**Product brief: liquid-cooled diesel generator for recreational vehicles**

**Who and why**
- Owners of large motor homes need mains power away from camp hook-ups, for air conditioning, cooking and battery charging.
- It must use the vehicle's own diesel fuel and 12 V battery.

**Goals and targets**
- At least 6.5 kW continuous, 120/240 V single phase, 60 Hz, in air up to 49 °C.
- Noise within the 60 dB(A) at 15 m that parks allow.
- Dry mass 260 kg at most.
- Withstands 3 g vertical road shocks; no running machinery may strike the casing or come free, even when parts have aged.
- No sparks from the exhaust, for use in forests.
- Stops itself on low oil pressure, overheating or overspeed.

**The bay it fits**
- Existing bays take 929 × 604 × 567 mm (length, width, height) over every projection.
- It is held by four 3/8-16 bolts from below: two pairs 571.4 mm apart lengthwise, 536.3 and 558.5 mm across, each needing 9.5 mm of thread.
- Fresh air comes from the front and below. Hot air and exhaust must leave downwards.
- Coach connections: 3/8-16 battery lugs, 1/8 NPT fuel supply and return, tailpipe with a socket for 1-1/4 inch tube, 3/4 inch conduit.

**Service**
- Start, stop, oil and coolant top-up from the front, without tools.
- Other access from below and through a trap above, which also takes one lifting hook.

**Business**
- 1,500 sets a year, mid-priced.
- The maker is an established generator builder with fabrication, machining, winding, finishing and test departments. It buys engines, castings, forgings, mouldings, pressings, extrusions and electronics from outside.

## Design

**Sixty hertz from a slow engine**

The bay fixes the box, so I start with the biggest things in it. For 6.5 kW with some margin I aim at a 7.5 kW rating, which is 31 A at 240 V. At 1,500 sets a year I buy the engine complete: a three-cylinder diesel of 954 cc, giving 13 hp (9.7 kW) at 1,950 rpm.

There are three ways to get 60 Hz. A two-pole alternator on the crank needs 3,600 rpm from the engine, which works against the noise limit. A four-pole one needs 1,800 rpm. At the same torque the engine then gives only 8.9 kW, and the alternator needs about twice the bore-squared times length. I choose a two-pole alternator beside the engine, driven by a ribbed belt. The grooved rims have radii of 111 mm on the flywheel and 60 mm on the pulley, so 1,950 × 111/60 gives about 3,600 rpm.

The belt also settles the layout. Flywheel, engine and rear crank pulley measure 481 mm end to end. With a four-pole alternator in line (a 240 mm stack plus 72 mm of end windings) that becomes at least 793 mm, leaving 136 mm of the 929 mm for a radiator and fan that need 252 mm. They would have to sit beside the engine, which is 309 mm wide from exhaust flange to starter. That leaves 43 mm of the 604 mm for panels, hoses and the engine's movement. With the crank across the box, the engine fills the right, the alternator the middle, the cooling the rear left and the muffler the front left. The body comes to 917.5 × 595 × 560 mm.

**The alternator**

The stator is 200 mm outside with a 110 mm bore and a 120 mm stack, and the air gap is 0.8 mm. Its 240 plates of 0.5 mm M400-50A make 360,000 a year, so they are stamped. The rotor's flux is mostly steady, so 60 plates of 2 mm DC01 do there. Field current enters through brushes and slip rings.

The rotor takes 24 N·m. At 60 mm radius that is a net belt pull of 400 N, or 67 N on each of six ribs. A sprung idler presses on the slack run. The shaft is C45 in two 6205 bearings. Both ends use the same aluminium carrier: 3,000 a year justify a gravity die. The stator's register and the bearing seat are bored in one chucking, because any offset between them comes straight out of the 0.8 mm gap.

**Keeping the shake out of the floor**

Engine and alternator are bolted to two folded 4 mm rails, so the main belt's pull stays between them. The rails stand on four rubber mounts of 180 N/mm each. I estimate the sprung unit at 154 kg. Then √(720,000/154)/2π gives 11 Hz upright, against 32.5 Hz from the crank, and about an eighth of the upright shake gets through. Other modes may reach 20 Hz and isolate less. Plain mounts would let the unit go if the rubber tore, so I buy mounts with a steel bell that stops movement at 4 mm and holds the unit without the rubber.

The mounts sit on a cross member and two brackets, 24 mm above a 2.5 mm steel pan. Sills along both sides close a box over the four threaded bosses. At 3 g the mounts carry 154 × 3 × 9.81 / 4 = 1,130 N each on average. The engine's end is heavier, so, before any blow from the stops, I allow 1,400 N there and 1,200 N at the alternator's end.

**Air that may only leave downwards**

The fan needs 3 N·m at 2,110 rpm, or 660 W. An electric fan would draw over 55 A at 12 V, so I drive it by a second belt from the crank, which also turns the water pump. An axial fan would blow at the rear wall. Turning that air down through the same 255 cm² outlet takes a duct some 110 mm deep, on top of the fan's own depth. A centrifugal wheel, 230 mm across in a scroll 144 mm wide, draws through the radiator and turns the air down in one piece.

Air enters by 60 slots in the front panel (293 cm²) and two slotted doors in the floor (440 cm²). I estimate 0.35 m³/s, which 12.5 kW of heat warms by about 35 K. Four windows in each carrier let the alternator's own fan cool the end windings.

The exhaust runs through a lagged flexible pipe into a jacketed stainless muffler. Gas shoots down through a baffle and turns back into a stand pipe, while sparks fly on into a trap with a clean-out plug. The coach's tailpipe slips up over the stand pipe and is clamped inside the muffler's foot, which is open from below.

**What the owner touches**

The top right front corner is cut away for a 45° panel with hour meter, start rocker, breaker, fuse, preheat button, oil cap and dipstick. The overflow tank's neck leans out of the recess's side. Hatches on top reach the pressure cap, air filter and lifting eye. The floor doors give access from below. A small control board reads the oil and heat switches and the output frequency. When it drops the run relay, the fuel solenoid closes.

**How it is made**

Most sheet pieces are laser cut and folded, with an inside radius of one thickness and open corners, so they need no tools of their own. The front panel and doors repeat one 51 × 10 mm slot, which suits a turret punch. The 36,000 fan blades a year are blanked from strip. The flywheel is sand cast and turned. Its ring gear is shrunk on hot with 0.25 mm of interference. One turned pulley serves both alternator and fan. The overflow tank is blow moulded, and foam is cut on steel-rule dies. Starter, radiator, mounts, tensioners, belts, bearings, switches and hoses are bought.

The rotor is balanced to G 2.5 at 3,600 rpm before it goes into the stator, with resin putty on the ends of its windings. The fan wheel has 0.3 mm of play on its shaft, which would undo a balance made elsewhere. So it is balanced to G 6.3 at 2,110 rpm when bolted up in the open scroll, with weights crimped on its blades.

Assembly starts with the welded, coated base. The alternator is closed, set on its rails and joined by the engine, flywheel and main belt, and this unit is lowered onto the mounts. The cooling module goes in as one piece, then the fan belt, hoses and muffler. The muffler comes down 24 mm behind its place and slides forward, so that its foot passes under the minus post. The left panel goes on, and the front panel arrives with controls, electrical box and tank fitted. The rear, top and right panels close the box, then covers, doors and hatches. The set is filled and load-tested.

**Check against the brief**

- **Output, 6.5 kW at 49 °C:** to be tested. After the fan, 9.0 kW is left, so 6.5 kW needs 72 % from belt and alternator together. My 7.5 kW rating needs 83 %, with nothing to spare. Neither sum counts the engine's loss of power in hot air. That loss, and whether the radiator copes when air leaves at 49 + 35 = 84 °C, must be worked out before release; if 7.5 kW fails, my rating comes down.
- **Frequency:** about 60 Hz at 1,950 rpm by the belt ratio. How far the governor lets it drop under load is to be tested.
- **Size:** met as drawn, at 926.5 × 603.4 × 562.9 mm. The battery posts need their 22 mm for collar, lug, lock washer and full nut. On the base's wall they would make the set 936.5 mm long, 7.5 mm too much, so they stand in a pocket 10 mm deep. It is open below, and the coach's cables hang straight down. Its steel edges are close to the lugs, so a rubber boot for the plus lug, not in the model yet, must be packed with each set. The 2.5 mm to spare in length takes the boot's 2 mm wall and leaves 0.5 mm. The width has only 0.6 mm to spare, so the folds' tolerances must be added up and both sizes measured on the first sets.
- **Mass:** about 230 kg by estimate, to be weighed.
- **Bolts:** met, at the given spacing with 12.5 mm of thread for the 9.5 mm needed.
- **Noise:** to be tested.
- **Road shocks:** to be tested. At 3 g the rubber would give 2 × 154 × 9.81 / 720 = 4.2 mm past rest, so the unit strikes its 4 mm stops. That blow, and the base's strength under it, must be worked out first. The least gap from sprung unit to casing is about 8.4 mm at rest and 4.4 mm on the stops. The bells hold the unit if rubber tears.
- **Sparks and automatic stops:** provided, to be tested.
- **Air, exhaust and coach connections:** met as laid out. Air enters by front and floor, and leaves with the exhaust through the floor. The posts are 3/8-16, the fuel fittings 1/8 NPT, the stand pipe 1-1/4 inch and the conduit holes 28.5 mm, for 3/4 inch.
- **Service from the front, below and above:** met for starting, top-ups, air and oil filters, drains and access for the lifting hook. Missed for the belts, which can only be changed with the set out of the bay and its panels off. Before release each belt needs a floor door, the fan belt's between the rear rail and the rear sill, with the fuel pump and hoses moved clear of it. The base's strength must then be worked out with these openings and a change of both belts tried in the bay. The model still lacks both belt doors, and its fuel pump and hoses are still in their old places. Reach to the engine's fuel filter is to be tested. The lifting eye is about 14 mm off the centre of mass, so the set hangs some 3° askew. The eye carries 230 × 9.81 = 2,260 N; the strength of lug and bolts is still to be calculated.
- **Cost:** not costed.

Some weak spots remain. The rotor has no damper cage, and I expect about 24 % harmonics at full load, which sensitive electronics may not accept. Before release the rotor needs that cage, which the model doesn't have, and the harmonics must be measured. The fan belt crosses from the sprung engine to the fixed fan, so its tensioner must follow every movement; its reach with the engine on the stops has yet to be worked out. The minus cable passes about 2 mm from the muffler's foot, which the stand pipe heats, so it needs a glass-fibre sleeve there that the model still lacks. The floor doors may draw in some of the hot air leaving nearby, which the heat test must show.

design.py (build123d, millimetres) builds the pieces and their assembly, and ends with product, the parts list, where each made piece names the folder of its shop programs. Its other words: bodies: what moves as one, the first standing still; joins: how the copies of a body hold; joints: a tree, each at 0 in the pose drawn; holds_by: the pair that keeps a setting, or hand, or load; couples: gears, screws, belts and cables; cables: drawn only; order: each copy with the way it comes from, and how far; show: about six seconds of the product at work; stands: false if it is held, hung or bolted down; mounted: what a wall, door or bench holds; yearly: how many are made in a year; spec: the ratings, loads, sizes and flows of such a product; tolerances: datums, sizes and fits that matter, by piece. Part 1 of 4:

FILE: design.py
"""Liquid-cooled diesel generator for a motor home: 7.5 kW, 120/240 V, 60 Hz."""
import math
from itertools import accumulate

from build123d import *


X, Y, Z = Vector(1, 0, 0), Vector(0, 1, 0), Vector(0, 0, 1)
UP = (Align.CENTER, Align.CENTER, Align.MIN)


def seats(way, points):
    """Places for fasteners: the head bears at the point and looks along way."""
    return [Plane(p, z_dir=way).location for p in points]


def behind(places, grip):
    """Places for the nuts of these bolts or studs."""
    return [p * Pos(0, 0, -grip) * Rot(180, 0, 0) for p in places]


def ring(radius, count, start=0):
    return [Rot(0, 0, start + k * 360 / count) * Pos(radius, 0) for k in range(count)]


# ---- Enclosure
L, W, H = 917.5, 595, 560
T, T_BASE, T_RAIL = 1.5, 2.5, 4  # sheet gauges, bent at a radius of one thickness
OUT = T + 0.5  # a lip stands this far outside the face that it wraps
END = L - 3.5  # edges that tuck under the right panel's lips
FLANGE, TOP_LIP, END_LIP, SLOPE_LIP, RECESS_LIP = 22, 12, 11, 9, 15
RECESS_X, RECESS_Y, RECESS_Z = 748, 162, 419
RISE = H - T - RECESS_Z  # the controls slope at 45 degrees
SLOT_L, SLOT_W, SLOT_PITCH, SLOT_ROWS, SLOT_COLUMN = 51, 10, 13, 30, 56
SLOTS_AT = (427.5, 329)
PORTS, PORT_D = [(578, 502), (865, 320)], 28.5  # for 3/4 inch conduit
COVER = [(529, 289), (529, 135), (668, 53), (905, 53), (905, 289)]
COVER_RIM, COVER_R, OPENING_X = 22, 10, (559, 875)
KEYHOLE, KEYHOLE_SLOT, KEYHOLE_LIFT = 9, 4.4, 7  # the electrical cover hangs in keyholes
HATCH_AT, HATCH, HATCH_HOLE = (538, 298), (173, 173), (148, 148, 35)
FILL_AT, FILL, FILL_HOLE = (805, 210), (108, 95), (90, 84, 40)
HATCH_PINS = [(x, y) for x in (-73, 73) for y in (-73, 73)]
FILL_PINS = [(-43, 36), (43, -36)]
GASKET, SEATED, PAD = 2, 1.4, 12  # foam as cut and as squeezed, and sound pads
CLEAR, PILOT, TAPPED, STUD_HOLE, GROMMET_HOLE = 5.5, 3.7, 5, 7, 9  # for 4.8 tapping screws, M5 and M6
CLINCH = {5: (6.4, 8.7, 2), 6: (8.7, 11, 4)}  # self-clinching nuts: hole, body and height
PLAY = 0.3  # in cut holes and slots
CLEAT, CLEAT_HOLE, DRIVER_HOLE = (40, 27, 12), 18, 10  # width, reach and height of the angles that hold panels from below

# ---- Base
FLOOR = 12.5
DECK = FLOOR + T_BASE
BOSSES = [(250 + dx, W / 2 + side * across / 2) for dx, across in ((0, 536.3), (571.4, 558.5)) for side in (-1, 1)]  # 3/8-16
DOOR_HOLE, DOOR_LAP, TONGUE_W, DOOR_SCREW_AT = (180, 240), (15, 22), 154, (70, 131)
CROSS_X, CROSS_W, CROSS_H = (365, 865), 60, 24
BEAM_Z = DECK + CROSS_H  # the top of sills, cross member and brackets
SILL_X, SILL_W, WALL = (190, L - T - T_BASE), 42, T + T_BASE  # the sills close a box over the bosses
BRACKET_Y = ((WALL + SILL_W, 208), (412, W - WALL - SILL_W))  # the oil filter comes out between the brackets
MOUNT_H, MOUNT_EARS, MOUNT_SKIRT, MOUNT_TRAVEL = 32, 32, 14, 4
CABLE_D, FUEL_D, LOOM_D, CLIP_T, CLIP_H = 10, 14, 22, 2, 15
FUEL_Y, FUEL_Z, BATTERY_Y, BATTERY_Z = (516, 556), BEAM_Z + CLIP_H, (42, 80), 44
BATTERY_POCKET = (47, 74, 10, 10)  # height, width, depth and ears of the recess for the battery posts
OUTLET_SLOT, OUTLET_PITCH, OUTLET_SLOTS = 20, 25.5, 9  # the guard under the fan

# ---- Power unit
RAIL_Y, RAIL_W, RAIL_H = (185, 435), 45, 55  # the webs' inner faces
RAIL_Z = BEAM_Z + MOUNT_H
MOUNT_Y = (RAIL_Y[0] - 27, RAIL_Y[1] + 27)
CRANK = Vector(700, 140, RAIL_Z + RAIL_H + 69)  # on the engine's flywheel end
ROTOR = Vector(450, RAIL_Y[0], RAIL_Z + 96)
FEET = [(x, y) for y in (22, 318) for x in (-110, 110)]
BELT_OUT, BELT_W, BELT_T, PULLEY_W, HUB_L = 48, 21, 4, 28, 10
BELT_Y, FAN_BELT_Y = CRANK.Y - BELT_OUT, 545
RIBS, RIB_PITCH, RIB_DEPTH, RIB_ROOT = 6, 3.56, 3.3, 0.7  # PK section, 40 degrees
DRIVE_R, PULLEY_R, CRANK_PULLEY_R, PUMP_R, IDLER_R = 111, 60, 65, 50, 38  # 1,950 rpm turns the rotor at 3,600 and the fan at 2,110
PUMP_Z, ARM, ARM_ANGLE = 180, 90, 232
MAIN_PIVOT, FAN_PIVOT = (-110, 130), (-60, 255)
MODULE, TEETH, GEAR_W, GEAR_BORE = 2.5, 104, 12, 236
GEAR_SEAT = GEAR_BORE + 0.25  # a shrink fit: the ring gear goes on at 200 C
FLYWHEEL_W, FLYWHEEL_WEB, DISH_R, FLANGE_D, CRANK_BOLT_R = 52, 20, 80, 80, 28
STARTER_X, FILTER_AT = MODULE * (TEETH + 9) / 2, Vector(-228, 184, 176)
LUG_FOOT, LUG_EYE = Vector(-98, 153, 260), (-40, 42)
KEY, KEY_L, KEY_FLOOR, KEY_TOP, END_D, END_L = 6, 25, 6.5, 12.8, 20, 36  # DIN 6885 key

# ---- Alternator
STATOR_D, STATOR_BORE, AIR_GAP, STACK, STATOR_SLOTS = 200, 110, 0.8, 120, 24
STATOR_T, ROTOR_T = 0.5, 2  # the stator's strip comes with insulating varnish on both faces; the rotor's flux is steady
SLOT_R, SLOT_WIDE, MOUTH, TIE_R, TIE_HOLE = (58, 77), 8, (8, 3), 92, 8.5
POLE_W, COIL_W, COIL_H, END_TURNS, LINER = 56, 84, 60, 24, 0.35
END_R, BAND = (24, 51), 1.2  # the end turns arch round the shaft, under a band
CORE_D, BODY_D, SHOULDER_D, SEAT_D = 40, 38, 32, 25
BEARING_D, BEARING_W, LIP_D = 52, 15, 44  # 6205
SPAN = RAIL_Y[1] - RAIL_Y[0]
SEAT = (SPAN - STACK) / 2  # from a carrier's face to the stack
REGISTER, CUP_R, HUB_R, NOSE, NOSE_LIP, CUP_FLOOR, WAVE = 5, 106, 35, 50, 8, 8, 2
BRUSH_R, LEAD_CLIP_R, DRAFT, AIR_WINDOW = 30, 88, 2, 80
VENT_FAN_Z, VENT_FAN_BORE, VENT_FAN_R = SPAN - CUP_FLOOR - 7, 36, 74  # the alternator's own fan, in the rear carrier
PADDLES, PADDLE, PADDLE_R = 8, (26, 10.5), 57

# ---- Cooling and exhaust
FAN_BEARING_W = 20.6  # 3205
FAN = Vector(200, FAN_BELT_Y - PULLEY_W / 2 - HUB_L - FAN_BEARING_W, 330)  # on the scroll's back
WHEEL_D, WHEEL_W, EYE_D, BLADES, BLADE_R, TAB_W = 230, 120, 184, 24, 100, 7
FAN_FLANGE, FAN_BOLT_R, HOUSING_BOLT_R = 18, 20, 38
SCROLL_X, SCROLL_W, SCROLL_TOP, PLENUM = (16, 330), 144, 490, 55
VOLUTE, CUT_OFF, LAND = (12, 123, 140, 155), 60, 5  # inside radii from the tongue on, the tongue's angle, and the flats between the arcs
TONGUE = (FAN + X.rotate(Axis.Y, CUT_OFF) * (VOLUTE[1] + VOLUTE[0] + T) - Z.rotate(Axis.Y, CUT_OFF) * LAND) - X * (VOLUTE[0] + T / 2)
DUCT_X = (FAN.X + VOLUTE[1] - VOLUTE[2] - LAND - VOLUTE[3] - T / 2, TONGUE.X)
SHROUD_Y = FAN.Y - T_BASE - SCROLL_W
RADIATOR_T, RADIATOR_TANK, RADIATOR_PAD, SIDE_PLATE, STUB = 50, 50, 4, 2, 27
RADIATOR_Y, WATER_Y, WATER_Z = SHROUD_Y - PLENUM - 0.5 - RADIATOR_T / 2, 315, (110, 275)
COCK = Vector(295, RADIATOR_Y, 45)  # the drain cock lies under this point, the lower stub in front of it
EXHAUST = CRANK + (-130, 30, 230)
KNEE, SKEW, REACH = 295, 15, 180  # the pipe's run from its flange, its bend, and the run on to the muffler's axis
MUFFLER = Vector(EXHAUST.X - 1 - KNEE, EXHAUST.Y, 90) - X.rotate(Axis.Z, SKEW) * REACH
MUFFLER_D, MUFFLER_H, BAFFLE_Z, INLET_L, STAND_PIPE, LAGGING = 127, 410, 280, 100, 334, 11
PIPE_D, PLUG_D, PLUG_R = 31.75, 17.15, 42  # 1-1/4 inch tube, and a 3/8 NPT clean-out plug
FOOT, STAY_Y = (124, 90, 35, 20), (130, 170)  # length, width, depth and ears of the muffler's foot; the end of the lid's arm

# ---- Controls: u across from the middle, v up the slope
PANEL = Plane((829, -T, RECESS_Z), x_dir=X, z_dir=Z - Y).location
PLATE, PLATE_V, WINDOW = (158, 129), 68, (112, 108)
PLATE_SCREW_GRID = (140, 60)
METER_AT, ROCKER_AT, BREAKER_AT, FUSE_AT, BUTTON_AT = (-25, 107), (32, 109), (-25, 46), (31, 62), (31, 28)
OIL_AT, DIPSTICK_AT = (4, 160), (46, 160)
BLADE_D = 3
FERRULE = [(0, -14), (2.5, -14), (2.5, -6), (1.9, -5), (1.9, 0), (2.5, 1), (2.5, 26), (3.2, 26), (3.2, 29), (0, 29)]  # crimped on the dipstick's cable
POLE_PITCH, BREAKER_SCREW_V = 19, 21
OIL_CAP, COOLANT_CAP, CAP_WALL, CAP_RIBS = (30, 17), (35, 19), 3, 30
TANK_NECK = Vector(RECESS_X, 47, 508)  # the neck leans at 45 degrees
TANK, TANK_WALL, NECK_L = (-102, -2, -44, 86, -98, 40), 2, 36  # x, y and z from the neck
TANK_DRAIN = (-48, 53)
CONTROL_BOX = (118, 120, 62, 18)  # length, width, depth, ears
ELECTRIC_AT, ELECTRIC_BOX = (717, 171), (350, 194, 55, 21)
BOARD, BOARD_HOLES, BOARD_AT = (110, 80), (100, 70), (-95, 35)
SUPPLY_AT, OUTPUTS_AT, INPUTS_AT, PIN_PITCH = (-30, 34), (22, 34), (-30, -34), 5.08  # pin 1 of the board's terminals

# ---- Where the pieces lie
BASE_AT = Pos(0, 0, DECK)
FRONT_AT = Plane.XZ.location
REAR_AT = Plane.XZ.offset(T - W).location
LEFT_AT = Plane.YZ.offset(2 * T).location
RIGHT_AT = Plane.YZ.offset(L).location
TOP_AT = Pos(0, 0, H)
COVER_AT = Pos(0, -SEATED - T) * FRONT_AT
HATCH_COVER_AT, FILL_COVER_AT = (Pos(*at, H + SEATED + T) for at in (HATCH_AT, FILL_AT))
PLATE_AT = PANEL * Pos(0, 0, SEATED + T)
CONTROL_BOX_AT = PANEL * Pos(0, PLATE_V, -CONTROL_BOX[2]) * Rot(0, 0, 90)
ELECTRIC_BOX_AT = Pos(ELECTRIC_AT[0], ELECTRIC_BOX[2], ELECTRIC_AT[1]) * FRONT_AT
TO_FRONT, TO_REAR = Rot(90, 0, 0), Rot(-90, 0, 0)
ENGINE_AT, ROTOR_AT, FAN_AT = Pos(CRANK), Pos(ROTOR) * TO_REAR, Pos(FAN) * TO_FRONT
FLYWHEEL_AT = Pos(CRANK - 10 * Y) * TO_FRONT
CARRIERS_AT = [ROTOR_AT, ROTOR_AT * Pos(0, 0, SPAN) * Rot(0, 180, 0)]
BRUSHES_AT = CARRIERS_AT[1] * Pos(0, 0, -NOSE) * Rot(180, 0, 0)
RAILS_AT = [Pos(0, RAIL_Y[0], RAIL_Z) * FRONT_AT * Pos(0, 0, T_RAIL), Pos(0, RAIL_Y[1], RAIL_Z) * FRONT_AT]
PULLEYS_AT = [Pos(ROTOR.X, BELT_Y + PULLEY_W / 2 + HUB_L, ROTOR.Z) * TO_FRONT, Pos(FAN + FAN_BEARING_W * Y) * TO_REAR * Rot(0, 0, 180)]
TENSIONERS_AT = [Pos(CRANK + (MAIN_PIVOT[0], 0, MAIN_PIVOT[1])) * TO_FRONT * Rot(0, 0, ARM_ANGLE),
                 Pos(CRANK.X + FAN_PIVOT[0], FAN_BELT_Y - BELT_OUT, CRANK.Z + FAN_PIVOT[1]) * TO_REAR * Rot(0, 0, -ARM_ANGLE)]
IDLERS_AT = [at * Pos(ARM, 0, BELT_OUT) for at in TENSIONERS_AT]
PUMP_AT = Pos(CRANK.X, FAN_BELT_Y, CRANK.Z + PUMP_Z) * TO_FRONT
LUG_AT = Pos(CRANK + LUG_FOOT) * FRONT_AT * Pos(0, 0, T_RAIL)
SHROUD_AT = Pos(0, SHROUD_Y - T) * FRONT_AT
SCROLL_AT = Pos(0, FAN.Y - T_BASE) * FRONT_AT
WHEEL_AT = FAN_AT * Pos(0, 0, FAN_FLANGE)
TANK_AT = Pos(TANK_NECK) * Rot(0, 45, 0)
SHELF_AT = Pos(TANK_NECK + TANK[4] * Z)
DRAIN_AT = SHELF_AT * Pos(TANK_DRAIN) * Rot(180, 0, 0)
DIPSTICK_HANDLE_AT = PANEL * Pos(*DIPSTICK_AT, 2.5)
DOORS_AT = [Pos(500, 297, FLOOR), Pos(770, 310, FLOOR) * Rot(0, 0, -90)]
CROSS_AT, BRACKET_AT = (Pos(x, 0, BEAM_Z) for x in CROSS_X)
SILLS_AT = [Pos(sum(SILL_X) / 2, WALL, BEAM_Z), Pos(sum(SILL_X) / 2, W - WALL, BEAM_Z) * Rot(0, 0, 180)]
CLEATS = {"Front panel": [Pos(x, T, FLOOR) for x in (120, 430, 750)], "Right panel": [Pos(L - T, y, FLOOR) * Rot(0, 0, 90) for y in (130, 465)],
          "Electrical cover": [Pos(790, -SEATED, ELECTRIC_AT[1] - ELECTRIC_BOX[1] / 2 + T) * Rot(0, 180, 0)]}
HOUSING_AT, FAN_SHAFT_AT = FAN_AT * Rot(180, 0, 0), FAN_AT * Rot(0, 0, 180)
FOOT_AT = Pos(MUFFLER.X, MUFFLER.Y, DECK + FOOT[2] - T) * Rot(0, 0, 90) * Rot(180, 0, 0)
LID_AT, PLUG_AT = Pos(MUFFLER + (MUFFLER_H + T) * Z), Pos(MUFFLER + (0, PLUG_R, -T)) * Rot(180, 0, 0)
INLET_AT = Pos(MUFFLER.X, MUFFLER.Y, EXHAUST.Z) * Rot(0, 0, SKEW) * Rot(0, 90, 0)
PIPE_AT = Pos(EXHAUST - X) * Rot(0, -90, 0)
MOUNTS_AT = [Pos(x, y, BEAM_Z) for x in CROSS_X for y in MOUNT_Y]
CONTACTORS_AT = [Pos(x, 100, DECK) * Rot(0, 0, 90) for x in (205, 290)]
FUEL_PUMP_AT = Pos(480, FUEL_Y[0], DECK) * Rot(0, 0, 90)
# The electrical box's units: place, and length, width, height and number of terminals
UNITS = {"Regulator": (ELECTRIC_BOX_AT * Pos(95, 40), (80, 64, 24, 6)), "Terminal block": (ELECTRIC_BOX_AT * Pos(95, -45), (90, 30, 20, 4)),
         "Rectifier": (ELECTRIC_BOX_AT * Pos(0, 60), (29, 29, 11, 4)), "Field breaker": (ELECTRIC_BOX_AT * Pos(0, 10), (32, 20, 18, 2)),
         "Resistor": (ELECTRIC_BOX_AT * Pos(-20, -45), (48, 14, 14, 2)), "Charge resistor": (ELECTRIC_BOX_AT * Pos(-95, -26), (28, 14, 14, 2))}
CONTACTOR, FUEL_PUMP, EAR = (56, 44, 55, 4), (36, 90, 56, 2), 8

# ---- Fasteners
SHELF_STUDS = seats(-Y, [TANK_NECK + (x, T - TANK_NECK.Y, TANK[4] - 15) for x in (-85, -20)])
TOP_PINS = seats(Z, [(x, 13, H - T) for x in (100, 380, 660)])
TOP_FRAME_STUDS = seats(Z, [(885, RECESS_Y + 9, H - T)])
FRAME_STUDS = seats(-Y, [(x, 0, RECESS_Z - 18) for x in (780, 875)])
BOX_STUDS = [PANEL * Pos(side * PLATE_SCREW_GRID[0] / 2, PLATE_V, -T) for side in (-1, 1)]
COVER_PINS = seats(-Y, [(x, -SEATED, z) for x, z in ((551, 240), (551, 165), (883, 240), (883, 105))])
FRONT_CLEAT_SCREWS, RIGHT_CLEAT_SCREWS = ([at * Pos(0, CLEAT_HOLE, -T) * Rot(180, 0, 0) for at in CLEATS[panel]] for panel in ("Front panel", "Right panel"))
COVER_SCREW = CLEATS["Electrical cover"][0] * Pos(0, CLEAT_HOLE, T)
FRONT_SCREWS = seats(-X, [(0, 14, z) for z in (120, 310, 500)])
REAR_EDGE_SCREWS = seats(-X, [(0, W - 14, z) for z in (120, 310, 500)])
TOP_LEFT_SCREWS = seats(-X, [(0, y, H - 14) for y in (60, 445)])
TOP_REAR_SCREWS = seats(Y, [(x, W + T, H - 14) for x in (100, 450, 800)])
RIGHT_SCREWS = seats(Y, [(L - 14, W + T, z) for z in (120, 310, 500)])
LEFT_SCREWS = seats(-X, [(T, y, 45) for y in (200, 450)])
REAR_SCREWS = seats(Y, [(x, W, 45) for x in (100, 450, 800)])
DOOR_SCREWS = [at * Pos(side * DOOR_SCREW_AT[0], -DOOR_SCREW_AT[1], -T) * Rot(180, 0, 0) for at in DOORS_AT for side in (-1, 1)]
SHROUD_FEET, SCROLL_FEET = (seats(-Z, [(x, y, FLOOR) for x in (60, 290)]) for y in (SHROUD_Y - 16, FAN.Y + 13))
SHROUD_SCREWS = [s for way, x in zip((-X, X), SCROLL_X) for s in seats(way, [(x, SHROUD_Y - 15, z) for z in (70, 260, 450)])]
RADIATOR_SCREWS = [s for way, x in zip((-X, X), SCROLL_X) for s in seats(way, [Vector(x, SHROUD_Y - 42, z) - (T_BASE - SIDE_PLATE) * way for z in (70, 450)])]
STAY_SCREWS = seats(-X, [(T, MUFFLER.Y + y, MUFFLER.Z + MUFFLER_H - 16) for y in (STAY_Y[0] + 10, STAY_Y[1] - 10)])
FOOT_SCREWS = [FOOT_AT * Pos(0, 0, FOOT[2] - T + T_BASE) * p for p in GridLocations(FOOT[0] - 30, FOOT[1] + FOOT[3] - 2, 2, 2)]
PLATE_SCREWS = [PLATE_AT * Pos(0, PLATE_V) * p for p in GridLocations(*PLATE_SCREW_GRID, 2, 2)]
BREAKER_SCREWS = [PLATE_AT * Pos(BREAKER_AT) * p for p in GridLocations(POLE_PITCH, 2 * BREAKER_SCREW_V, 2, 2)]
UNIT_SCREWS = [at * Pos(side * (size[0] / 2 + EAR), 0, 2) for at, size in UNITS.values() for side in (-1, 1)]
DECK_SCREWS = [at * Pos(side * (size[0] / 2 + EAR), 0, 2) for at, size in (*((c, CONTACTOR) for c in CONTACTORS_AT), (FUEL_PUMP_AT, FUEL_PUMP)) for side in (-1, 1)]
STANDOFFS = [ELECTRIC_BOX_AT * Pos(*BOARD_AT, -T) * p for p in GridLocations(*BOARD_HOLES, 2, 2)]
EARTH_STUDS, EARTH_L = [Pos(120, 42, FLOOR), *(ELECTRIC_BOX_AT * Pos(x, -72, -T) for x in (-20, 20))], 25  # base, 12 V returns, protective earth
PLATE_EARTH_AT = PLATE_AT * Pos(-25, 83, -T)
CABLE_CLIPS = [Pos(x, 16, BEAM_Z) for x in (220, 480, 720)]
FUEL_CLIPS = [Pos(x, FUEL_Y[k] + FUEL_D / 2 + 9, BEAM_Z) * Rot(0, 0, 180) for k, row in enumerate(((CROSS_X[0],), (220, 400, 580, 760))) for x in row]
PANEL_CLIPS = [Plane((x, T, 262), x_dir=-X, z_dir=Y).location for x in (355, 505)]
LOOM_CLIPS = [Pos(x, 11, ELECTRIC_AT[1] + ELECTRIC_BOX[1] / 2) for x in (600, 770)]
LEAD_CLIP_AT = Plane(ROTOR - X * LEAD_CLIP_R, x_dir=Z, z_dir=-Y).location
CLIP_SCREWS, LEAD_SCREW = [at * Pos(0, 0, CLIP_T) for at in LOOM_CLIPS], LEAD_CLIP_AT * Pos(0, 0, CLIP_T)
# Weld studs, and M5 screws in clinch nuts: their places, and what each holds under its nut
STUDS = {"Cross member-1": (behind(FUEL_CLIPS[:1], 0), CLIP_T), "Sill-1": (behind(CABLE_CLIPS, 0), CLIP_T), "Sill-2": (behind(FUEL_CLIPS[1:], 0), CLIP_T),
         "shelf": (SHELF_STUDS, T), "loom": (behind(PANEL_CLIPS, 0), CLIP_T), "Top panel-1": (TOP_FRAME_STUDS, T), "frame": (FRAME_STUDS, T), "box": (BOX_STUDS, T),
         "Control plate-1": ([PLATE_EARTH_AT], 0)}
SCREWS = {"deck": (DECK_SCREWS, 2 + T_BASE), "left": (LEFT_SCREWS, WALL), "rear": (REAR_SCREWS, WALL), "front": (FRONT_CLEAT_SCREWS, WALL), "right": (RIGHT_CLEAT_SCREWS, WALL),
          "scroll": (SCROLL_FEET, 2 * T_BASE), "foot": (FOOT_SCREWS, WALL), "stay": (STAY_SCREWS, 2 * T)}
NUTS = {key: behind(*held) for key, held in (SCREWS | {"door": (DOOR_SCREWS, WALL), "cover": ([COVER_SCREW], 2 * T)}).items()}
IN_PAN = ("deck", "left", "rear", "front", "right", "door")
BALL_STUDS = [at * Pos(*p, -T) for at, pins in ((HATCH_COVER_AT, HATCH_PINS), (FILL_COVER_AT, FILL_PINS)) for p in pins]

EAR_BOLTS = [at * Pos(0, side * MOUNT_EARS, 3) for at in MOUNTS_AT for side in (-1, 1)]
RAIL_BOLTS = [at * Pos(0, 0, MOUNT_H + T_RAIL) for at in MOUNTS_AT]
FOOT_BOLTS = seats(Z, [CRANK + (x, y, -57) for x, y in FEET])
TIES = [ROTOR_AT * p * Rot(180, 0, 0) for p in ring(TIE_R, 4, 45)]
WASHER = 1.6
RAIL_TIES, TOP_TIES = [p * Pos(0, 0, T_RAIL) for p in TIES[:2]], [p * Pos(0, 0, WASHER) for p in TIES[2:]]
STARTER_BOLTS = seats(Y, [CRANK + (STARTER_X, 20, z) for z in (-52, 52)])
LUG_BOLTS = [LUG_AT * Pos(0, v) for v in (15, 55)]
EXHAUST_BOLTS = seats(-X, [EXHAUST + (-7, y, z) for y in (-21, 21) for z in (-21, 21)])

FLYWHEEL_BOLTS = [FLYWHEEL_AT * Pos(0, 0, FLYWHEEL_WEB) * p for p in ring(CRANK_BOLT_R, 5)]
BRUSH_SCREWS = [BRUSHES_AT * Pos(x, 0, 4) for x in (-BRUSH_R, BRUSH_R)]
HOUSING_BOLTS = [HOUSING_AT * Pos(0, 0, 8) * p for p in ring(HOUSING_BOLT_R, 4)]
FAN_BOLTS = [FAN_SHAFT_AT * Pos(0, 0, FAN_FLANGE + T_BASE) * p for p in ring(FAN_BOLT_R, 3)]
PIVOT_BOLTS = [at * Pos(0, 0, 32) for at in TENSIONERS_AT]
BATTERY_AT = seats(-X, [(2 * T + BATTERY_POCKET[2], y, BATTERY_Z) for y in BATTERY_Y])
POCKET_AT = Plane((2 * T + BATTERY_POCKET[2], sum(BATTERY_Y) / 2, DECK), x_dir=Z, z_dir=-X).location
FUEL_AT = seats(-X, [(2 * T, y, FUEL_Z) for y in FUEL_Y])
OUTLET_BUSH_AT = [ELECTRIC_BOX_AT * Plane((x, ELECTRIC_BOX[1] / 2, 26), z_dir=Y).location for x in (-30, 148)]
CONTROL_BUSH_AT = CONTROL_BOX_AT * Plane((-CONTROL_BOX[0] / 2, 0, 22), z_dir=-X).location
BUSH_D = 28


# ---- Features that many pieces share
def fold(at, width, t, legs):
    """Carries a sheet's edge on through legs of (angle, inside radius, straight run)."""
    edge = Face.make_rect(width, t)
    for angle, radius, run in legs:
        if angle:
            pivot = Axis((0, -math.copysign(radius + t / 2, angle), 0), X * angle)
            add(at * Solid.revolve(edge, abs(angle), pivot))
            at = at * Pos(pivot.position) * Rot(angle, 0, 0) * Pos(-pivot.position)
        add(at * Solid.extrude(edge, Z * run))
        at = at * Pos(0, 0, run)


def flange(p, q, length, angle=90, t=T, ends=None, ear=0):
    """Folds the edge p-q of a sheet (z = -t to 0, on the edge's left) down, or up if the angle is negative; an ear turns outward again."""
    p, q = Vector(p), Vector(q)
    along, span = (q - p).normalized(), (q - p).length
    back, (first, last) = 2 * t * math.tan(math.radians(abs(angle) / 2)), ends or (2 * t + 0.5,) * 2
    at = Plane((p + q) / 2 - Z * t / 2, x_dir=along, z_dir=along.cross(Z)).location * Pos(0, 0, -back)
    add(at * Pos(-span / 2, -t / 2) * Solid.make_box(span, t, back + 0.01), mode=Mode.SUBTRACT)
    legs = [(angle, t, length - 2 * back), (-angle, t, ear - t)] if ear else [(angle, t, length - back)]
    fold(at * Pos((first - last) / 2, 0), span - first - last, t, legs)


def plate(corners, t=T):
    """A flat sheet with these corners, from z = -t to 0."""
    add(Solid.extrude(Face(Wire.make_polygon(corners)), -Z * t))


def oblong(x0, x1, y0, y1):
    return [(x0, y0), (x1, y0), (x1, y1), (x0, y1)]


def drill(at, places, d, depth=5):
    """Holes for these fasteners in the piece that lies at at."""
    add([at.inverse() * p * Pos(0, 0, -depth) * Solid.make_cylinder(d / 2, depth + 0.5) for p in places], mode=Mode.SUBTRACT)


def rod(a, b, d, mode=Mode.ADD):
    way = Vector(b) - Vector(a)
    add(Solid.make_cylinder(d / 2, way.length, Plane(a, z_dir=way)), mode=mode)


def block(x0, x1, y0, y1, z0, z1, r=0, mode=Mode.ADD):
    box = Solid.make_box(x1 - x0, y1 - y0, z1 - z0, Plane((x0, y0, z0)))
    add(box.fillet(r, box.edges().filter_by(Axis.Z)) if r else box, mode=mode)


def turned(profile, mode=Mode.ADD):
    """Revolves corners (radius, z) about Z."""
    add(Solid.revolve(Face(Wire.make_polygon([(r, 0, z) for r, z in profile])), 360, Axis.Z), mode=mode)


def pipe(points, d, bend, mode=Mode.ADD):
    if len(points) == 2:
        return rod(*points, d, mode)
    with BuildLine() as path:
        FilletPolyline(*points, radius=bend)
    start = Plane(points[0], z_dir=Vector(points[1]) - Vector(points[0]))
    add(Solid.sweep(Face(Wire.make_circle(d / 2, start)), path.wire()), mode=mode)


def steps(z, *lengths):
    """The outline of a shaft from z on, through (diameter, length) steps, with chamfered ends; a third size is a lead-in."""
    outline = []
    for d, length, *lead in lengths:
        outline += [(d / 2 - lead[0] / 2, z), (d / 2, z + lead[0])] if lead else [(d / 2, z)]
        outline += [(d / 2, z := z + length)]
    (r0, z0), (r1, z1) = outline[0], outline[-1]
    return [(0, z0), (r0 - 1, z0), (r0, z0 + 1), *outline[1:-1], (r1, z1 - 1), (r1 - 1, z1), (0, z1)]


def grooves(r, middle):
    """The outline of six PK grooves in a rim of radius r."""
    half = RIB_ROOT / 2 + RIB_DEPTH * math.tan(math.radians(20))
    centres = [middle + (k - (RIBS - 1) / 2) * RIB_PITCH for k in range(RIBS)]
    return [p for z in centres for p in ((r, z - half), (r - RIB_DEPTH, z - RIB_ROOT / 2), (r - RIB_DEPTH, z + RIB_ROOT / 2), (r, z + half))]


def keyway(z, length=KEY_L, width=KEY, floor=KEY_FLOOR):
    """A slot along a shaft, on the +x side."""
    extrude(Plane.YZ.offset(floor) * Pos(0, z) * outline(SlotOverall, length, width, rotation=90), END_D, mode=Mode.SUBTRACT)


def outline(shape, *sizes, **more):
    with BuildSketch() as s:
        shape(*sizes, **more)
    return s.sketch


def make_ring(outer, inner, height):
    """Washers, bearing rings, clips, tubes and discs."""
    with BuildPart() as p:
        Cylinder(outer / 2, height, align=UP)
        Hole(inner / 2)
    return p.part


# ---- Base
def make_base_pan():
    a, b, c, d = corners = oblong(2 * T, L - T, T, W - T)
    with BuildPart() as p:
        plate(corners, T_BASE)
        for edge, height in (((a, b), 37.5), ((b, c), 60), ((c, d), 60), ((d, a), 60)):
            flange(*edge, height, -90, T_BASE)
        with BuildSketch():
            with Locations([BASE_AT.inverse() * at * Pos(0, 0, T_BASE) for at in DOORS_AT]):
                RectangleRounded(*DOOR_HOLE, 12)
            with Locations((sum(DUCT_X) / 2, SHROUD_Y + SCROLL_W / 2)), GridLocations(OUTLET_PITCH, 0, OUTLET_SLOTS, 1):
                RectangleRounded(OUTLET_SLOT, SCROLL_W - 2, 3)  # the fan's outlet
            with Locations((MUFFLER.X, MUFFLER.Y)):
                RectangleRounded(FOOT[1] - 8, FOOT[0] - 8, 6)  # room for the tailpipe's clamp
            with Locations((COCK.X, COCK.Y)):
                Circle(16)
            with Locations(BOSSES):
                Circle(5.5)
        extrude(amount=-T_BASE, mode=Mode.SUBTRACT)
        drill(BASE_AT, [at for key in IN_PAN for at in NUTS[key]], CLINCH[5][0])
        drill(BASE_AT, behind(EARTH_STUDS[:1], 0), 6)
        drill(BASE_AT, SHROUD_FEET + SCROLL_FEET + FOOT_SCREWS, CLEAR)
        drill(BASE_AT, FUEL_AT, 16.5)
        middle, half = sum(BATTERY_Y) / 2, BATTERY_POCKET[1] / 2 - T
        block(0, 2 * T + BATTERY_POCKET[2], middle - half, middle + half, -5, BATTERY_POCKET[0] - T, mode=Mode.SUBTRACT)  # the battery pocket's mouth
        drill(BASE_AT, behind([COVER_SCREW], 0), DRIVER_HOLE, 70)
    return p.part


def make_sill():
    half = (SILL_X[1] - SILL_X[0]) / 2
    a, b, c, d = corners = oblong(-half, half, 0, SILL_W)
    with BuildPart() as p:
        plate(corners, T_BASE)
        flange(c, d, CROSS_H, t=T_BASE, ends=(3, 3))
        x, y, _ = (SILLS_AT[0].inverse() * COVER_SCREW).position
        with Locations((x, y), (-x, y)):
            Hole(DRIVER_HOLE / 2)
    return p.part


def make_cross_member():
    a, b, c, d = corners = oblong(-CROSS_W / 2, CROSS_W / 2, WALL + SILL_W, W - WALL - SILL_W)
    with BuildPart() as p:
        plate(corners, T_RAIL)
        for edge in ((b, c), (d, a)):
            flange(*edge, CROSS_H, t=T_RAIL, ends=(0, 0))
        drill(CROSS_AT, EAR_BOLTS[:4], 9, 8)
    return p.part


def make_bracket(side):
    """Carries one mount, welded to floor, sill and end wall."""
    a, b, c, d = corners = oblong(-CROSS_W / 2, SILL_X[1] - CROSS_X[1], *BRACKET_Y[side])
    with BuildPart() as p:
        plate(corners, T_RAIL)
        flange(d, a, CROSS_H, t=T_RAIL, ends=(0, 0))
        drill(BRACKET_AT, EAR_BOLTS[4:], 9, 8)
    return p.part


def make_front_bracket():
    return make_bracket(0)


def make_rear_bracket():
    return make_bracket(1)


def make_battery_pocket():
    """Takes the battery posts in from the wall. It is open below, so that the coach's cables hang straight down."""
    height, width, depth, ear = BATTERY_POCKET
    a, b, c, d = corners = oblong(0, height, -width / 2, width / 2)
    with BuildPart() as p:
        plate(corners)
        for edge in ((a, b), (c, d)):
            flange(*edge, depth + T - T_BASE, -90, ear=ear)
        flange(b, c, depth + T - T_BASE - 0.5, -90)
        drill(POCKET_AT, BATTERY_AT, 16.5)
    return p.part


def make_service_door():
    front, back = -DOOR_HOLE[1] / 2 - DOOR_LAP[1], DOOR_HOLE[1] / 2 - 13
    slant = 2 * (T + T_BASE - 3 * T * (1 - math.cos(math.radians(30))))
    with BuildPart() as p:
        with BuildSketch():
            with Locations((0, (front + back) / 2)):
                RectangleRounded(DOOR_HOLE[0] + 2 * DOOR_LAP[0], back - front, COVER_R)
            with Locations((0, -8)), GridLocations(SLOT_COLUMN, SLOT_PITCH, 3, 15):
                SlotOverall(SLOT_L, SLOT_W, mode=Mode.SUBTRACT)
        extrude(amount=-T)
        fold(Plane((0, back, -T / 2), x_dir=-X, z_dir=Y).location, TONGUE_W, T, [(0, 0, 3), (-30, T, slant), (30, T, 14)])
        drill(DOORS_AT[0], DOOR_SCREWS[:2], CLEAR)
    return p.part


# ---- Enclosure
def cover_outline(inset=0, between=None):
    with BuildSketch() as s:
        Polygon(*COVER, align=None)
        if inset:
            offset(amount=-inset, kind=Kind.INTERSECTION)
        if between:
            Polygon(*oblong(*between, 0, H), align=None, mode=Mode.INTERSECT)
        fillet(s.vertices(), COVER_R)
    return s.sketch


def make_cleat():
    a, b, c, d = corners = oblong(-CLEAT[0] / 2, CLEAT[0] / 2, 0, CLEAT[1])
    with BuildPart() as p:
        plate(corners)
        flange(a, b, CLEAT[2], ends=(0, 0))
        with Locations((0, CLEAT_HOLE)):
            Hole(CLINCH[5][0] / 2)
    return p.part


def make_front_panel():
    a, b, c, d, e, f = corners = [(0, 0), (END, 0), (END, RECESS_Z - 2), (RECESS_X, RECESS_Z - 2), (RECESS_X, H - T - SEATED), (0, H - T - SEATED)]
    with BuildPart() as p:
        plate(corners)
        flange(d, e, RECESS_LIP, ends=(2 * T, 2 * T))
        flange(e, f, FLANGE, ends=(2 * T, 2 * T))
        flange(f, a, FLANGE, ends=(2 * T, 0))
        with BuildSketch():
            with Locations(SLOTS_AT), GridLocations(SLOT_COLUMN, SLOT_PITCH, 2, SLOT_ROWS):
                SlotOverall(SLOT_L, SLOT_W)
            with Locations(PORTS):
                Circle(PORT_D / 2)
            add(cover_outline(COVER_RIM, OPENING_X))
            with Locations([(at.position.X, at.position.Z + KEYHOLE_LIFT) for at in COVER_PINS]):
                Circle(KEYHOLE / 2)
                SlotCenterPoint((0, -KEYHOLE_LIFT / 2 - 0.5), (0, 0), KEYHOLE_SLOT)
        extrude(amount=-T, mode=Mode.SUBTRACT)
        drill(FRONT_AT, FRAME_STUDS, STUD_HOLE)
        drill(FRONT_AT, TOP_PINS, GROMMET_HOLE)
        drill(FRONT_AT, FRONT_SCREWS, CLEAR)
    return p.part


def make_rear_panel():
    a, b, c, d = corners = oblong(0, END, 0, H - 3.5)
    with BuildPart() as p:
        plate(corners)
        flange(d, a, FLANGE, -90, ends=(0, 0))
        drill(REAR_AT, REAR_EDGE_SCREWS + REAR_SCREWS, CLEAR)
        drill(REAR_AT, TOP_REAR_SCREWS + RIGHT_SCREWS, PILOT)
    return p.part


def make_left_panel():
    with BuildPart() as p:
        plate(oblong(3.5, W - 3.5, 0, H - 3.5))
        for first, last in (BATTERY_Y, FUEL_Y):  # notches for the connections
            block(first - 18, last + 18, -10, 70, -T, 0, 6, Mode.SUBTRACT)
        drill(LEFT_AT, LEFT_SCREWS + STAY_SCREWS, CLEAR)
        drill(LEFT_AT, FRONT_SCREWS + REAR_EDGE_SCREWS + TOP_LEFT_SCREWS, PILOT)
    return p.part


def make_right_panel():
    knee = RECESS_Z + OUT * math.sqrt(2) - 0.5
    top = H + OUT
    a, b, c, d, e = corners = [(-OUT, 0), (W + T, 0), (W + T, top), (top - knee - OUT, top), (-OUT, knee)]
    with BuildPart() as p:
        plate(corners)
        flange(b, c, FLANGE, ends=(0, 3.5))
        flange(c, d, END_LIP, ends=(3.5, 2))
        flange(d, e, SLOPE_LIP, ends=(2, 2))
        flange(e, a, END_LIP, ends=(2, 0))
        drill(RIGHT_AT, RIGHT_SCREWS, CLEAR)
    return p.part


def make_top_panel():
    a, b, c, d, e, f = corners = [(0, -OUT), (RECESS_X + OUT, -OUT), (RECESS_X + OUT, RECESS_Y), (END, RECESS_Y), (END, W + T), (0, W + T)]
    with BuildPart() as p:
        plate(corners)
        flange(a, b, TOP_LIP, ends=(0, 3.5))
        flange(b, c, RECESS_LIP)
        flange(e, f, FLANGE, ends=(FLANGE, 3.5))
        flange(f, (0, 5), FLANGE, ends=(FLANGE + 4, FLANGE - 3))
        with BuildSketch():
            for at, hole in ((HATCH_AT, HATCH_HOLE), (FILL_AT, FILL_HOLE)):
                with Locations(at):
                    RectangleRounded(*hole)
        extrude(amount=-T, mode=Mode.SUBTRACT)
        drill(TOP_AT, BALL_STUDS, GROMMET_HOLE)
        drill(TOP_AT, TOP_LEFT_SCREWS + TOP_REAR_SCREWS, CLEAR)
    return p.part


def make_hatch_cover(size, radius):
    with BuildPart() as p:
        with BuildSketch():
            RectangleRounded(*size, radius)
        extrude(amount=-T)
    return p.part


def make_lifting_cover():
    return make_hatch_cover(HATCH, COVER_R)


def make_fill_cover():
    return make_hatch_cover(FILL, 3)


def make_electrical_cover():
    """Undo the screw from under the base, lift it 7 mm and take it off."""
    with BuildPart() as p:
        extrude(cover_outline(), -T, dir=Z)
    return p.part


def make_gasket(size, radius, hole, pins, pin_d, at=(0, 0), notch=None):
    with BuildPart() as p:
        with BuildSketch():
            with Locations(at):
                RectangleRounded(size[0] - 2, size[1] - 2, radius)
                RectangleRounded(*hole, mode=Mode.SUBTRACT)
                with Locations(*pins):
                    Circle(pin_d / 2, mode=Mode.SUBTRACT)
            if notch:  # a fingernail or coin gets under the cover here
                with Locations(notch):
                    Circle(20, mode=Mode.SUBTRACT)
        extrude(amount=-GASKET)
    return p.part


def make_lifting_gasket():
    return make_gasket(HATCH, COVER_R, HATCH_HOLE, HATCH_PINS, 14, notch=(0, -99))


def make_fill_gasket():
    return make_gasket(FILL, 3, FILL_HOLE, FILL_PINS, 14, notch=(54, 48))


def make_control_gasket():
    return make_gasket(PLATE, 2, (*WINDOW, 4), GridLocations(*PLATE_SCREW_GRID, 2, 2).locations, CLEAR, (0, PLATE_V))


def make_electrical_gasket():
    with BuildPart() as p:
        extrude(cover_outline(1) - cover_outline(13), -GASKET, dir=Z)
    return p.part


def make_pad(corners):
    with BuildPart() as p:
        plate(corners, PAD)
    return p.part


def make_front_pad():
    return make_pad(oblong(30, 320, 80, H - 30))


def make_rear_pad():
    return make_pad(oblong(30, L - 30, 80, H - 25))


def make_right_pad():
    return make_pad([(30, 80), (W - 30, 80), (W - 30, H - 25), (200, H - 25), (30, H - 195)])


def make_top_pad():
    with BuildPart() as p:
        plate([(200, 30), (730, 30), (730, 265), (L - 30, 265), (L - 30, W - 30), (30, W - 30), (30, 280), (200, 280)], PAD)  # none over the muffler
        with Locations(HATCH_AT):
            Box(*HATCH, 2 * PAD, mode=Mode.SUBTRACT)
    return p.part


# ---- Controls and electrics
def make_control_frame():
    left, right, slope = RECESS_X + OUT + 0.5 - PANEL.position.X, END - PANEL.position.X, RISE * math.sqrt(2)
    a, b, c, d = corners = oblong(left, right, 0, slope)
    with BuildPart() as p:
        plate(corners)
        flange(a, b, 30, 45, ends=(0, END_LIP - 2.5))
        flange(c, d, RECESS_Y + 18 - RISE + T, 45, ends=(0, 0))
        with BuildSketch():
            with Locations((0, PLATE_V)):
                RectangleRounded(*WINDOW, 4)
            for at, d in ((OIL_AT, 24 + PLAY), (DIPSTICK_AT, 14 + PLAY)):
                with Locations(at):
                    Circle(d / 2)
        extrude(amount=-T, mode=Mode.SUBTRACT)
        drill(PANEL, PLATE_SCREWS, CLEAR)
        drill(PANEL, TOP_FRAME_STUDS, STUD_HOLE)
        add(PANEL.inverse() * Pos(RECESS_X, RECESS_Y + 3, H - 10) * Solid.make_box(118, 20, 10), mode=Mode.SUBTRACT)  # clears the fill hole
    return p.part

def make_control_plate():
    with BuildPart() as p:
        with BuildSketch():
            with Locations((0, PLATE_V)):
                RectangleRounded(*PLATE, 2)
            for at, size in ((METER_AT, (37.2, 24.2)), (ROCKER_AT, (37.2, 21.2))):
                with Locations(at):
                    Rectangle(*size, mode=Mode.SUBTRACT)
            with Locations(BREAKER_AT):
                SlotCenterToCenter(POLE_PITCH, 16, mode=Mode.SUBTRACT)
            with Locations(FUSE_AT, BUTTON_AT):
                Circle(6.25, mode=Mode.SUBTRACT)
        extrude(amount=-T)
        drill(PLATE_AT, PLATE_SCREWS, CLEAR)
        drill(PLATE_AT, BREAKER_SCREWS, 3.4)
    return p.part


def tray(length, width, depth, ear):
    """An open box with ears along two rims."""
    a, b, c, d = corners = oblong(-length / 2, length / 2, -width / 2, width / 2)
    plate(corners)
    for long, short in (((a, b), (b, c)), ((c, d), (d, a))):
        flange(*long, depth, -90, ear=ear)
        flange(*short, depth - 0.5, -90)


def make_control_box():
    with BuildPart() as p:
        tray(*CONTROL_BOX)
        drill(CONTROL_BOX_AT, PLATE_SCREWS, PILOT, 8)
        drill(CONTROL_BOX_AT, BOX_STUDS, STUD_HOLE)
        drill(CONTROL_BOX_AT, [CONTROL_BUSH_AT], BUSH_D)
    return p.part


def make_electrical_box():
    with BuildPart() as p:
        tray(*ELECTRIC_BOX)
        drill(ELECTRIC_BOX_AT, [COVER_SCREW], CLEAR)
        drill(ELECTRIC_BOX_AT, behind(EARTH_STUDS[1:], 0), 6)
        drill(ELECTRIC_BOX_AT, UNIT_SCREWS + CLIP_SCREWS, PILOT)
        drill(ELECTRIC_BOX_AT, [s * Pos(0, 0, T) for s in STANDOFFS], 4.2)
        drill(ELECTRIC_BOX_AT, OUTLET_BUSH_AT, BUSH_D)
    return p.part

def make_control_board():
    with BuildPart() as p:
        with BuildSketch():
            Rectangle(*BOARD)
            with GridLocations(*BOARD_HOLES, 2, 2):
                Circle(1.6, mode=Mode.SUBTRACT)
        extrude(amount=1.6)
    return p.part


def bead(r, z):
    """A snap bead on a neck of radius r, with ramps on both sides."""
    return [(r, z - 2), (r + 0.6, z - 0.5), (r + 0.6, z + 0.5), (r, z + 2)]


OIL_NECK = [(10, -40), (11.5, -40), (12, -39), (12, 0), (14, 0), (14, 1.5), (12, 1.5), *bead(12, 11), (12, 16), (10, 16)]
DIPSTICK_NECK = [(5, -40), (6.5, -40), (7, -39), (7, 0), (10.5, 0), (10.5, 2), (10, 2.5), (5.5, 2.5), (5, 2)]


def make_oil_neck():
    with BuildPart() as p:
        turned(OIL_NECK)
    return p.part


def make_dipstick_neck():
    with BuildPart() as p:
        turned(DIPSTICK_NECK)
    return p.part


def make_cap(d, height, vented=False):
    """A soft ribbed cap, pushed on: z = 0 is its ceiling, its groove takes the neck's bead, and the land above that seals."""
    r, skirt = d / 2 - CAP_WALL, height - CAP_WALL
    with BuildPart() as p:
        for z, radius in ((-skirt, d / 2), (CAP_WALL, d / 2 - 0.35)):
            with BuildSketch(Plane.XY.offset(z)):
                Polygon(*[X.rotate(Axis.Z, k * 90 / CAP_RIBS) * radius * (1 if k % 4 < 2 else 0.95) for k in range(4 * CAP_RIBS)], align=None)
        loft(ruled=True)
        turned([(0, -skirt), (r + 0.3, -skirt), (r + 0.1, -7), *bead(r + 0.1, -5)[1:], (r - 0.12, -2), (r - 0.12, 0), (0, 0)], Mode.SUBTRACT)
        if vented:  # a groove lets the tank breathe
            block(-r - 1, 0, -1, 0, -skirt, 0.8, mode=Mode.SUBTRACT)
    return p.part


def make_oil_cap():
    return make_cap(*OIL_CAP)


def make_coolant_cap():
    return make_cap(*COOLANT_CAP, vented=True)


def make_dipstick_handle():
    with BuildPart() as p:
        turned([(0, -14), (4.2, -14), (4.7, -12), *bead(4.7, -8), (4.7, 0), (7, 0), (7, 4), (4.5, 7), (4.5, 27), (0, 27)])  # the bead seals in the neck
        with BuildSketch(Plane.XY.offset(26)):
            SlotOverall(42, 11)
        extrude(amount=9)
        fillet(p.faces().sort_by(Axis.Z)[-1].edges(), 2.5)
        turned(FERRULE, Mode.SUBTRACT)
    return p.part


def tank_body(wall):
    """The tank, less wall all round, with its neck along Z."""
    x0, x1, y0, y1, z0, z1 = TANK
    r = COOLANT_CAP[0] / 2 - CAP_WALL - wall
    with BuildPart() as p:
        with BuildSketch(Plane.XZ.rotated((0, -45, 0))) as side:
            with Locations(((x0 + x1) / 2, (z0 + z1) / 2)):
                RectangleRounded(x1 - x0 - 2 * wall, z1 - z0 - 2 * wall, 12 - wall)
        for depth in (-y0 - wall, wall - y1):
            extrude(side.sketch, depth, taper=1)
        fillet([e for f in p.faces().filter_by(Axis.Y) for e in f.edges()], 9 - wall)
        with Locations(Rot(0, 0, 90)):
            turned([(0, -24), (r + 3, -24), (r + 3, 16.5 - 0.4 * wall), (r, 19.5 - 0.4 * wall), *bead(r, NECK_L - 5), (r, NECK_L), (0, NECK_L)])
        if wall:
            fillet(p.edges().filter_by(GeomType.ELLIPSE).filter_by(lambda e: e.center().length < NECK_L), 1.2 * wall)
    return p.part


def make_overflow_tank():
    with BuildPart() as p:
        add(tank_body(0))
        add(tank_body(TANK_WALL), mode=Mode.SUBTRACT)
        drill(TANK_AT, [DRAIN_AT], 10)
    return p.part


def make_tank_shelf():
    x0, x1, y0, y1 = TANK[:4]
    a, b, c, d = corners = oblong(x0 - OUT, x1 - 4, T - TANK_NECK.Y, y1 + OUT)
    with BuildPart() as p:
        plate(corners)
        flange(a, b, 26, ends=(3.5, 0))
        flange(c, d, 70, -90, ends=(0, 3.5))
        flange(d, a, 70, -90)
        with Locations(TANK_DRAIN):
            Hole(12)
        drill(SHELF_AT, SHELF_STUDS, STUD_HOLE)
    return p.part


# ---- Power unit
def make_rail(side):
    """A channel whose flanges look away from the alternator."""
    x0, x1 = CROSS_X[0] - 25, CROSS_X[1] + 25
    corners = [(x0, 0), (x1, 0), (x1, 14), (x1 - 50, RAIL_H - 8), (x1 - 50, RAIL_H), (x0 + 35, RAIL_H), (x0 + 35, RAIL_H - 8), (x0, 14)]
    with BuildPart() as p:
        plate(corners, T_RAIL)
        for edge in (corners[:2], corners[4:6]):
            flange(*edge, RAIL_W, 90 if side else -90, T_RAIL, (0, 0))
        drill(RAILS_AT[side], RAIL_BOLTS[side::2], 9)
        drill(RAILS_AT[side], FOOT_BOLTS[2 * side:2 * side + 2], 11, 17)
        drill(RAILS_AT[side], RAIL_TIES, 9, SPAN + 2 * T_RAIL)
    return p.part


def make_front_rail():
    return make_rail(0)


def make_rear_rail():
    return make_rail(1)


def make_lifting_lug():
    """Its eye lies under the hatch, nearly over the centre of gravity."""
    with BuildPart() as p:
        with BuildSketch():
            Polygon((16, 0), (16, 70), (LUG_EYE[0] - 26, 70), (LUG_EYE[0] - 26, 14), (-16, 0), align=None)
            with Locations(LUG_EYE):
                Circle(15, mode=Mode.SUBTRACT)
        extrude(amount=-T_RAIL, dir=Z)
        drill(LUG_AT, LUG_BOLTS, 11)
    return p.part


BELT_MIDDLE = BELT_OUT - 10
FLYWHEEL_RIM = [(GEAR_BORE / 2 - 0.5, 0), (GEAR_SEAT / 2, 1), (GEAR_SEAT / 2, GEAR_W), (123, GEAR_W), (123, 20), (DRIVE_R, 20)]
DISH = [(DISH_R + 4, FLYWHEEL_W), (DISH_R + 4, FLYWHEEL_WEB + 4), (DISH_R, FLYWHEEL_WEB), (12.5, FLYWHEEL_WEB)]
RECESS = [(FLANGE_D / 2 + 0.52, 0), (FLANGE_D / 2 + 0.02, 0.5), (FLANGE_D / 2 + 0.02, 5), (12.5, 5)]  # centres it on the crank's flange


def make_flywheel():
    with BuildPart() as p:
        turned([*RECESS[::-1], *FLYWHEEL_RIM, *grooves(DRIVE_R, BELT_MIDDLE), (DRIVE_R, FLYWHEEL_W), *DISH])
        drill(FLYWHEEL_AT, FLYWHEEL_BOLTS, 11, FLYWHEEL_WEB)
    return p.part


def make_ring_gear():
    pitch = MODULE * TEETH / 2
    base, involute = pitch * math.cos(math.radians(20)), lambda a: math.tan(a) - a

    def flank(r, k, side):
        half = (math.pi * MODULE / 4 - 0.1) / pitch + involute(math.radians(20)) - involute(math.acos(base / r))
        return X.rotate(Axis.Z, k * 360 / TEETH + side * math.degrees(half)) * r

    radii = (pitch - 1.25 * MODULE, pitch, pitch + MODULE)
    with BuildPart() as p:
        with BuildSketch():
            edges = [Edge.make_three_point_arc(*(flank(r, k, side) for r in radii)) for k in range(TEETH) for side in (-1, 1)]
            edges += [Edge.make_line(flank(radii[2], k, -1), flank(radii[2], k, 1)) for k in range(TEETH)]
            edges += [Edge.make_line(flank(radii[0], k, 1), flank(radii[0], k + 1, -1)) for k in range(TEETH)]
            add(Face(Wire(edges)))
            Circle(GEAR_BORE / 2, mode=Mode.SUBTRACT)
        extrude(amount=GEAR_W, dir=Z)
    return p.part


PULLEY_L = HUB_L + PULLEY_W
PULLEY_RIM = [(SHOULDER_D / 2, 0), (SHOULDER_D / 2, HUB_L), (PULLEY_R, HUB_L)]


def make_pulley():
    with BuildPart() as p:
        turned([(END_D / 2 + 0.5, 0), *PULLEY_RIM, *grooves(PULLEY_R, HUB_L + PULLEY_W / 2), (PULLEY_R, PULLEY_L), (END_D / 2, PULLEY_L), (END_D / 2, 0.5)])
        block(0, KEY_TOP, -KEY / 2, KEY / 2, 0, PULLEY_L, mode=Mode.SUBTRACT)
    return p.part


# ---- Alternator
SHAFT_START = BELT_Y + PULLEY_W / 2 + HUB_L - END_L - ROTOR.Y
BEARING_Z = (NOSE_LIP - NOSE, SPAN + NOSE - NOSE_LIP - WAVE - BEARING_W)
ROTOR_SHAFT = steps(SHAFT_START, (END_D - 0.03, END_L), (SEAT_D + 0.01, BEARING_Z[0] + BEARING_W - SHAFT_START - END_L), (SHOULDER_D, 4),
                    (BODY_D, SEAT - BEARING_Z[0] - BEARING_W - 4), (CORE_D + 0.08, STACK, 0.8), (46, 6), (BODY_D, VENT_FAN_Z - SEAT - STACK - 6),
                    (VENT_FAN_BORE + 0.08, 14), (SHOULDER_D, BEARING_Z[1] - VENT_FAN_Z - 14), (SEAT_D + 0.01, BEARING_W + WAVE + NOSE_LIP + 5), (END_D + 0.08, 30))
END_TAP = 22  # M8
LEADS_W, LEADS_R, LEADS_Z = 5, END_D / 2 + 0.2, (VENT_FAN_Z - 10, SPAN + NOSE + 5)  # the slot that takes the field leads under fan and bearing


def make_rotor_shaft():
    with BuildPart() as p:
        turned(ROTOR_SHAFT)  # the seats of core, fan and slip rings are knurled
        rod((0, 0, SHAFT_START), (0, 0, SHAFT_START + END_TAP), 8, Mode.SUBTRACT)
        keyway(SHAFT_START + END_L / 2)
        keyway(sum(LEADS_Z) / 2, LEADS_Z[1] - LEADS_Z[0] + LEADS_W, LEADS_W, LEADS_R)
    return p.part


def stator_slots(play=0):
    with BuildSketch() as s:
        with PolarLocations(sum(SLOT_R) / 2, STATOR_SLOTS, 180 / STATOR_SLOTS):
            SlotOverall(SLOT_R[1] - SLOT_R[0] - 2 * play, SLOT_WIDE - 2 * play)
    return s.sketch


def make_stator_lamination():
    with BuildPart() as p:
        with BuildSketch():
            Circle(STATOR_D / 2)
            Circle(STATOR_BORE / 2, mode=Mode.SUBTRACT)
            add(stator_slots(), mode=Mode.SUBTRACT)
            with PolarLocations(SLOT_R[0], STATOR_SLOTS, 180 / STATOR_SLOTS):
                Rectangle(*MOUTH, mode=Mode.SUBTRACT)  # the mouths through which the wire is fed
            with PolarLocations(TIE_R, 4, 45):
                Circle(TIE_HOLE / 2, mode=Mode.SUBTRACT)
        extrude(amount=STATOR_T)
    return p.part


def make_stator_winding():
    with BuildPart() as p:
        extrude(stator_slots(LINER), STACK)
        for z, way in ((0, -1), (STACK, 1)):
            turned([(r, z + way * h) for r, h in ((58, 0), (77, 0), (77, 30), (72, 36), (63, 36), (58, 30))])
    return p.part
